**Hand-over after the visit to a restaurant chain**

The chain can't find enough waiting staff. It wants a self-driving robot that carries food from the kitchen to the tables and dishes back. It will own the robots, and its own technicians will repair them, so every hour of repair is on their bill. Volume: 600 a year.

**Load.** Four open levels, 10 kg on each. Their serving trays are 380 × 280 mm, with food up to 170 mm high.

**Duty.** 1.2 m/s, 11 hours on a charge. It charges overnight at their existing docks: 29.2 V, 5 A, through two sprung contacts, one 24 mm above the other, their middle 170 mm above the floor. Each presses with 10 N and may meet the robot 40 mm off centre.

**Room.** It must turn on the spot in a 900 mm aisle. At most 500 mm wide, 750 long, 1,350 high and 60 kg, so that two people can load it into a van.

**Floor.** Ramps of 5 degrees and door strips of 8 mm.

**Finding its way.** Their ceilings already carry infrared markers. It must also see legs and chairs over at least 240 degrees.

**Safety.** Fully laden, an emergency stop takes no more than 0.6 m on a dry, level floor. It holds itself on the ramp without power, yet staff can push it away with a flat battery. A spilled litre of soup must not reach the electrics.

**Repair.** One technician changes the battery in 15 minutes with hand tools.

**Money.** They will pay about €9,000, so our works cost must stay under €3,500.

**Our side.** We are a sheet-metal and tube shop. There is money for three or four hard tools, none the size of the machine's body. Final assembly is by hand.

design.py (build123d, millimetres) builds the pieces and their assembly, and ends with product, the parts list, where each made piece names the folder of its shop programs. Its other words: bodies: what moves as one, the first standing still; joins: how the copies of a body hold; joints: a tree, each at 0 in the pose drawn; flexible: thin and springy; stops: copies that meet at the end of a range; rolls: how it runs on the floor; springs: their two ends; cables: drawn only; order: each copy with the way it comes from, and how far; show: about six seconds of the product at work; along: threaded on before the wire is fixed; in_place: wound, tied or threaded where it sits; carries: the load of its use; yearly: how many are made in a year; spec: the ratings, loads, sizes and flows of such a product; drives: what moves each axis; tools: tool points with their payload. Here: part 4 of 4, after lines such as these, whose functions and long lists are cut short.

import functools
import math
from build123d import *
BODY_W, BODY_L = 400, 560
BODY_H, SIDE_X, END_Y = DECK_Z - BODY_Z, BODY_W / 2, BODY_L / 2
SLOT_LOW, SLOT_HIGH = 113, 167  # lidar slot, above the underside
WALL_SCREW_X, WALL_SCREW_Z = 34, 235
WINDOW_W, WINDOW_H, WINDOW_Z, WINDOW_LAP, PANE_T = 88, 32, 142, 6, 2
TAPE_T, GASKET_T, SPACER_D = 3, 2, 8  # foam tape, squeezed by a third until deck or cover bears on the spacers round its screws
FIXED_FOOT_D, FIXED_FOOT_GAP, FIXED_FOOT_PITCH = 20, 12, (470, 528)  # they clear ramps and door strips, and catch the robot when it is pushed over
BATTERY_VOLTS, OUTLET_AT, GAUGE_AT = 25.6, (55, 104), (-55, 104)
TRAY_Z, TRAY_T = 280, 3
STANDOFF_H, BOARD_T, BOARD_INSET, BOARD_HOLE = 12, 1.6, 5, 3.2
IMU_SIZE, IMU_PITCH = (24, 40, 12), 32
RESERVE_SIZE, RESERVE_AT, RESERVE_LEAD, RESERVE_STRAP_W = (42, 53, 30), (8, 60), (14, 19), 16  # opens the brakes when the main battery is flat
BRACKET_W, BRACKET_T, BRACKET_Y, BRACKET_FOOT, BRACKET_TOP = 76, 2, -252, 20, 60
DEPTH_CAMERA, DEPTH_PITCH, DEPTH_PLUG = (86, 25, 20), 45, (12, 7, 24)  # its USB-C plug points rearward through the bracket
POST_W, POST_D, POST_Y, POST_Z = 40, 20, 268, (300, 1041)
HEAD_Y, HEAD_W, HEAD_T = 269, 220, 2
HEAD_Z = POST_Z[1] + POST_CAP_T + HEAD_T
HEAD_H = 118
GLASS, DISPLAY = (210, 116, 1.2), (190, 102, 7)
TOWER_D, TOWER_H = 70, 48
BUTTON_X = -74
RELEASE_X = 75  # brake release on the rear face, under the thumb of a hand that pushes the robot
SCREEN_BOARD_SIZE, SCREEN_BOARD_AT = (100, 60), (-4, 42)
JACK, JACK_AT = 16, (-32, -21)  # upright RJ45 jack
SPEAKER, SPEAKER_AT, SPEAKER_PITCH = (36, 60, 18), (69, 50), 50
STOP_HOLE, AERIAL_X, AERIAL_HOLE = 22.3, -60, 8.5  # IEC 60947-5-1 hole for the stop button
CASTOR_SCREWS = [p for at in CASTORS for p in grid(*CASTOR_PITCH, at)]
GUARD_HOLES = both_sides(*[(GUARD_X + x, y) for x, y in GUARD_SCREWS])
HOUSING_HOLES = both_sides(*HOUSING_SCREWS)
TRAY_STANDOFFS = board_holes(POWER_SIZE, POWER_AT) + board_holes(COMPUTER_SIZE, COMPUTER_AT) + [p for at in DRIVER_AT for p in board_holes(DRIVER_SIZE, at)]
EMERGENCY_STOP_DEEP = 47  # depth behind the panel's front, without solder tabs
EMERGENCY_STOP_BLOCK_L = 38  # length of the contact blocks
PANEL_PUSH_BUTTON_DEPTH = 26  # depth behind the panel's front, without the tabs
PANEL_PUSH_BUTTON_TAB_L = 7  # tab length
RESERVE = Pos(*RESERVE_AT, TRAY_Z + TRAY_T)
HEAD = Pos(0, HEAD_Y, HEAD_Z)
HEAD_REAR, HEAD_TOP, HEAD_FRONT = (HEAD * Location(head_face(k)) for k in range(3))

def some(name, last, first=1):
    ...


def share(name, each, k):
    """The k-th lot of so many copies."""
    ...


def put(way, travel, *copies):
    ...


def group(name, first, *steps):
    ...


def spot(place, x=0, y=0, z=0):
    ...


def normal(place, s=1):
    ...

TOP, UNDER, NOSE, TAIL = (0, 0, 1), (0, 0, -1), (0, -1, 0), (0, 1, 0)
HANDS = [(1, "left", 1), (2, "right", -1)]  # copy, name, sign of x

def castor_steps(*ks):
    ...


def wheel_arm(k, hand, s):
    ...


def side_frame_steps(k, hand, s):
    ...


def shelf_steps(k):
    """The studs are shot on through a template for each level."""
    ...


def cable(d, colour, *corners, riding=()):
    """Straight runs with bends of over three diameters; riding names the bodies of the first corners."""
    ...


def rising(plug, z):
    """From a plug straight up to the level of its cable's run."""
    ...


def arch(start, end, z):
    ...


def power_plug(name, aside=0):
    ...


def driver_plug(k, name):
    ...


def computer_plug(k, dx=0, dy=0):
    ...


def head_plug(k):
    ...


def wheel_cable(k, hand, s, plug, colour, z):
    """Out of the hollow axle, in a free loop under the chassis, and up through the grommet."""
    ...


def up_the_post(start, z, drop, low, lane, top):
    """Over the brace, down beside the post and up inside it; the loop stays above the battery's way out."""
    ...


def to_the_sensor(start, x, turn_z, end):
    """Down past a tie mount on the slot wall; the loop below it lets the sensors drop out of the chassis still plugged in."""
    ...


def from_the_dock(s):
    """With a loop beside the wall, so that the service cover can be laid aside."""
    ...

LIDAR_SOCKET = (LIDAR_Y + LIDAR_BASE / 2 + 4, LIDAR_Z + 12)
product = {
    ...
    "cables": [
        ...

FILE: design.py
        *[cable(2.6, colour, *from_the_dock(s)) for s, colour in ((-1, "red"), (1, "black"))],
        *[lead for k, hand, s in HANDS for lead in (
            cable(6.5, "red", *arch(power_plug(f"{hand} drive"), driver_plug(k, "supply"), 326 + 8 * k)),
            cable(3.5, "brown", *arch(power_plug(f"{hand} logic"), driver_plug(k, "logic"), 323 + 5 * s)),
            cable(3.5, "violet", *arch(computer_plug(5, 4, -4 * s), driver_plug(k, "can"), 323)),
            wheel_cable(k, hand, s, "phases", "orange", 332), wheel_cable(k, hand, s, "sensors", "grey", 319), wheel_cable(k, hand, s, "brake", "black", 313))],
        cable(4, "red", *arch(power_plug("computer"), computer_plug(4, 0, -4), 325)),
        *[cable(1.4, colour, *arch(spot(RESERVE * Pos(*RESERVE_LEAD), aside, 0, RESERVE_SIZE[2]), power_plug("reserve", aside), 326)) for aside, colour in ((-1, "red"), (1, "black"))],
        cable(4.5, "yellow", *arch(power_plug("status"), computer_plug(5, -4), 334)),
        cable(3, "grey", *arch((0, 0, TRAY_Z + TRAY_T + IMU_SIZE[2]), computer_plug(4, 0, 4), 322)),
        cable(3, "red", *to_the_sensor(power_plug("lidar"), WALL_SCREW_X, 160, (2.5, *LIDAR_SOCKET))),
        cable(3.5, "grey", *to_the_sensor(computer_plug(2), 2.5 - WALL_SCREW_X, 160, (-2.5, *LIDAR_SOCKET))),
        cable(4, "grey", *to_the_sensor(computer_plug(0), -2.5 - WALL_SCREW_X, 150, (0, BRACKET_Y + DEPTH_PLUG[2], WINDOW_Z))),
        cable(4, "red", *up_the_post(power_plug("head"), 349, 42, 289, (3.5, -1), HEAD_Z + 36), *rising(head_plug(6), HEAD_Z + 36)[::-1]),
        cable(5, "blue", *up_the_post(computer_plug(3), 352, -42, 286, (-2, -2), HEAD_Z + 58),
              *rising(spot(HEAD * Pos(*SCREEN_BOARD_AT), *JACK_AT, STANDOFF_H - HEAD_T + BOARD_T + JACK), HEAD_Z + 58)[::-1]),
        cable(4.5, "yellow", *up_the_post(power_plug("stop loop"), 343, 52, 284, (0, 2.7), HEAD_Z + 72), (48, POST_Y + 12, HEAD_Z + 72),
              *[spot(HEAD_REAR, x, 0, 8 - EMERGENCY_STOP_DEEP) for x in (48, EMERGENCY_STOP_BLOCK_L / 2)]),
        cable(3.5, "white", *up_the_post(power_plug("release"), 355, 34, 290, (4.6, 3.6), HEAD_Z + 20), (RELEASE_X, POST_Y, HEAD_Z + 20),
              *[spot(HEAD_REAR, RELEASE_X, 0, z - PANEL_PUSH_BUTTON_DEPTH - PANEL_PUSH_BUTTON_TAB_L) for z in (-18, 0)]),
        cable(3, "black", *[spot(HEAD_FRONT, head_plug(2)[0], 0, z) for z in (-DISPLAY[2], -25)], *rising(head_plug(2), HEAD_Z + 51)[::-1]),
        cable(3.5, "black", spot(HEAD_TOP), spot(HEAD_TOP, z=-18), *rising(head_plug(4), HEAD_Z + 82)[::-1]),
        cable(2.5, "black", *arch(spot(HEAD, *SPEAKER_AT, SPEAKER[2]), head_plug(7), HEAD_Z + 28)),
        cable(2.5, "black", *arch(spot(HEAD_TOP, BUTTON_X, 0, -PANEL_PUSH_BUTTON_DEPTH - PANEL_PUSH_BUTTON_TAB_L), head_plug(1), HEAD_Z + 30)),
        cable(2, "black", *[spot(HEAD_REAR, AERIAL_X, 0, z) for z in (-10, -24)], *rising(head_plug(3), HEAD_Z + 34)[::-1]),
    ],
    # Each cable goes in with its unit, the motor's before the hub is closed; welded groups are coated before they go on
    "order": [
        {"put": ["Chassis plate-1"]}, put(TOP, 20, "Castor beam-1"), put(TOP, 30, *some("Castor nut", len(CASTOR_SCREWS)), *some("Block nut", 2)), *castor_steps(1, 2, 3, 4), put(TOP, 30, *some("Grommet", 2)),
        put(TOP, 30, *some("Wheel housing", 2)), put(TOP, 80, *some("Housing washer", len(HOUSING_HOLES))), put(TOP, 80, *some("Housing screw", len(HOUSING_HOLES))),
        *[step for k, hand, _ in HANDS for step in (
            group(f"{hand} runner", f"Battery runner-{k}", {"put": [f"Runner nut-{k}"], "path": [[0, -20, 0], [0, 0, 40]]}), put(TOP, 30, f"@{hand} runner"),
            group(f"{hand} stop", f"Stop post-{k}", put(UNDER, 60, f"Buffer-{k + 2}")), put(UNDER, 30, f"@{hand} stop"))],
        put(TOP, 30, "Tray hook-1"), put(TOP, 15, *some("Chassis screw", 6), *some("Stop post screw", 2)),
        put(TOP, 30, *some("Tray pillar", 6)), put(UNDER, 20, *some("Pillar screw", 6)),
        group("tray", "Electronics tray-1", put(UNDER, 20, *some("Tray standoff", len(TRAY_STANDOFFS))), put(TOP, 20, "Reserve battery-1"), {"put": ["Reserve strap-1"], "in_place": "threaded"}),
        put(TOP, 60, "@tray"), put(TOP, 20, *some("Pillar screw", 12, 7)),
        put(TOP, 30, "Power board-1", *some("Wheel driver board", 2), "Navigation computer-1", "Inertial unit-1"), put(TOP, 15, *some("Board screw", len(TRAY_STANDOFFS) + 2)),

        group("slot", "Slot floor-1", put(TOP, 20, "Slot wall-1"), put(TOP, 20, "Slot ceiling-1")),
        group("rear wrap", "Rear wrap-1", put(NOSE, BODY_L, *some("Cover nut", 6), *some("Vent hood nut", 4)), {"put": some("Shell nut", 8, 5), "path": [[0, 0, 30], [0, -BODY_L, 0]]}),
        group("nose", "Nose band-1", put(TOP, SLOT_LOW, *some("Shell nut", 4, 3))),
        group("shell", "Front wrap-1", put(TOP, BODY_H, *some("Shell nut", 2)), put(NOSE, 60, "@nose"), put(TOP, 180, "@slot"), put((-1, 0, 0), BODY_W, "@rear wrap"),
              put(TOP, 180, *some("Cable mount", 2)), put(NOSE, 120, *some("Slot wall screw", 2)),
              {"put": ["Front window-1"], "path": [[0, 30, 0], [0, 0, -60]]}, put(TAIL, 40, "Main switch body-1", "Main switch rocker-1"),
              {"put": ["Charging socket-1", "Charging socket insert-1", "Charging socket pins-1"], "path": [[0, -50, 0], [0, 0, 200]]}, put(TAIL, 20, "Charging socket nut-1"),
              put(UNDER, SLOT_LOW + 10, "Lidar grommet-1"), put(TAIL, 20, "Vent hood-1"), put(TAIL, 30, *some("Vent hood screw", 4))),
        put(TOP, 230, "@shell"), put(UNDER, 15, *some("Shell screw", 8)),
        group("post", "Rear post-1", put(TOP, 20, "Post cap-1"), put(TAIL, 40, "Post tie-1"), put(NOSE, 20, *some("Post rivet nut", 4)), put(UNDER, 20, "Post bush-1")),
        group("inner frame", "Left longeron-1", put(TOP, 30, "Front cross member-1", "Middle cross member-1", *some("End cross member", 2)), put((-1, 0, 0), 30, "Right longeron-1"),
              put(UNDER, 30, *some("Frame leg", 6)), put(UNDER, 20, *some("Frame foot", 6)), put(TAIL, 30, "Rear brace-1"), put(TAIL, 20, "Post plate-1"),
              put(TOP, 20, *some("Longeron rivet nut", 6), *some("Deck nut", 6)), put(TAIL, 30, "@post"), put(NOSE, 20, *some("Post screw", 4))),
        put(TOP, 290, "@inner frame"), put(UNDER, 20, *some("Frame screw", 4)),
        *[wheel_arm(*hand) for hand in HANDS],
        group("running gear", "Pivot shaft-1", *[step for k, hand, s in HANDS for step in (
            put((s, 0, 0), 70, f"Pivot block-{k}"), put((s, 0, 0), 50, f"@{hand} arm"), put((s, 0, 0), 20, f"Pivot washer-{k}"), put((s, 0, 0), 90, f"Pivot screw-{k}"),
            put(UNDER, 20, f"Pivot set screw-{k}"))]),
        put(UNDER, 110, *some("Suspension spring", 2)), put(UNDER, 180, "@running gear"), put(UNDER, 60, *some("Block screw", 4)),
        put(UNDER, 20, *some("Buffer", 2)), put(UNDER, 20, *some("Buffer washer", 2)), put(UNDER, 20, *some("Stop post screw", 4, 3)),
        group("guards", "Guard tie-1", put(NOSE, 10, *some("Wheel guard", 2))), put(UNDER, 120, "@guards"), put(UNDER, 15, *some("Guard screw", len(GUARD_HOLES))),
        put(UNDER, 20, *some("Fixed foot", 4)), put(TOP, 20, *some("Fixed foot screw", 4)),
        group("drip plate", "Drip plate-1", put(TOP, 10, "Deck gasket-1")), {"put": ["@drip plate"], "path": [[0, 0, 20], [0, -BODY_L, 0]]},
        put(TOP, 10, *some("Sill washer", 6), *some("Deck spacer", 6)), put(TOP, 10, *some("Sill strip", 2)), {"put": ["Sealant bead-1"], "in_place": "poured"},
        *[step for hand in HANDS for step in side_frame_steps(*hand)],
        *[step for k in range(1, 4) for step in shelf_steps(k)],

        group("head floor", "Head floor-1", put(TOP, 10, *some("Head nut", 4)), put(UNDER, 20, *some("Head standoff", 4)), put(TOP, 20, "Display computer-1", "Speaker-1", "Head grommet-1"),
              put(TOP, 15, *some("Display computer screw", 4)), put(UNDER, 15, *some("Speaker screw", 2))),
        *[group(f"{hand} cheek", f"{hand.title()} cheek-1", put(TOP, HEAD_H, *share("Cheek nut", 2, k))) for k, hand, _ in HANDS],
        group("head", "Head hood-1", *[put((s, 0, 0), 30, f"@{hand} cheek") for _, hand, s in HANDS],
              put(TOP, 20, "Ceiling camera-1"), put(TOP, 60, "Camera tower-1"), put(UNDER, 15, *some("Tower screw", 5)), put(TOP, 10, "Camera window-1"),
              put(TOP, 40, "Start button body-1", "Start button-1"), put(UNDER, 30, "Start button nut-1"),
              put(normal(HEAD_REAR), 40, "Release button body-1", "Release button-1"), put(normal(HEAD_REAR, -1), 35, "Release button nut-1"),
              put(normal(HEAD_REAR), 20, "Antenna-1"), put(normal(HEAD_REAR, -1), 15, "Antenna nut-1"),
              put(normal(HEAD_REAR), 30, "Emergency stop body-1", "Emergency stop head-1"), put(normal(HEAD_REAR, -1), 20, "Emergency stop nut-1"), put(normal(HEAD_REAR, -1), 20, "Emergency stop contacts-1"),
              put(normal(HEAD_FRONT), 20, "Touch screen-1"), put(UNDER, 40, "@head floor"), put(UNDER, 15, *some("Hood screw", 4))),
        put(TOP, 80, "@head"), put(UNDER, 15, *some("Head screw", 4)),

        # What is serviced goes in last, and comes out of the finished robot the same way.
        group("sensors", "Sensor bracket-1", put(TOP, 90, *some("Bracket nut", 2)), put(TOP, 20, "Lidar-1"), put(UNDER, 15, *some("Lidar screw", 4)),
              put(NOSE, 30, "Depth camera-1"), put(TAIL, 15, *some("Depth camera screw", 2)), put(UNDER, 20, "Sensor hatch-1"), put(UNDER, 15, *some("Bracket screw", 2))),
        put(UNDER, 280, "@sensors"), put(UNDER, 15, *some("Chassis screw", 10, 7)),
        group("battery", "Battery tray-1", put(TOP, 60, "Battery-1"), {"put": some("Battery strap", 2), "in_place": "threaded"}),
        put(TAIL, BODY_L, "@battery"), put(TAIL, 50, *some("Battery tray screw", 2)),
        {"put": ["Deck-1"], "path": [[0, 0, TAPE_T], [0, -BODY_L, 0]]}, put(TOP, 20, *some("Deck screw", 6)),
        group("contacts", "Contact insulator-1", put(TAIL, 20, *some("Charging contact", 2)), put(NOSE, 10, *some("Contact sleeve", 4)),
              put(NOSE, 10, *some("Contact washer", 2), *some("Ring terminal", 2)), put(NOSE, 20, *some("Contact screw", 4))),
        group("cover", "Service cover-1", put(NOSE, 10, *some("Insulator nut", 2), "Cover gasket-1"), put(NOSE, 10, *some("Cover spacer", 6)),
              put(TAIL, 20, "Insulator gasket-1"), put(TAIL, 20, "@contacts"), put(TAIL, 15, *some("Insulator screw", 2))),
        put(TAIL, 30, "@cover"), put(TAIL, 15, *some("Cover screw", 6)),
    ],
    "show": [
        {"move": {"start button": 2.5}, "seconds": 0.3},
        {"move": {"start button": 0, "roll": 120, "rear left swivel": 180, "rear right swivel": -180}, "seconds": 0.9},
        {"move": {"roll": 450}, "seconds": 0.9, "steady": True},
        {"move": {"roll": 900}, "seconds": 1.3},
        {"light": True, "seconds": 0.7},
        {"move": {"roll": 780, "front left swivel": 180, "front right swivel": -180, "rear left swivel": 0, "rear right swivel": 0}, "seconds": 0.9},
        {"move": {"roll": 0}, "seconds": 1.6},
    ],
    "spec": {"size": [FIXED_FOOT_PITCH[0] + FIXED_FOOT_D, 660, HEAD_Z + HEAD_H + TOWER_H], "grams": 52000, "volts": BATTERY_VOLTS, "watts": 55, "run_hours": 11},
}
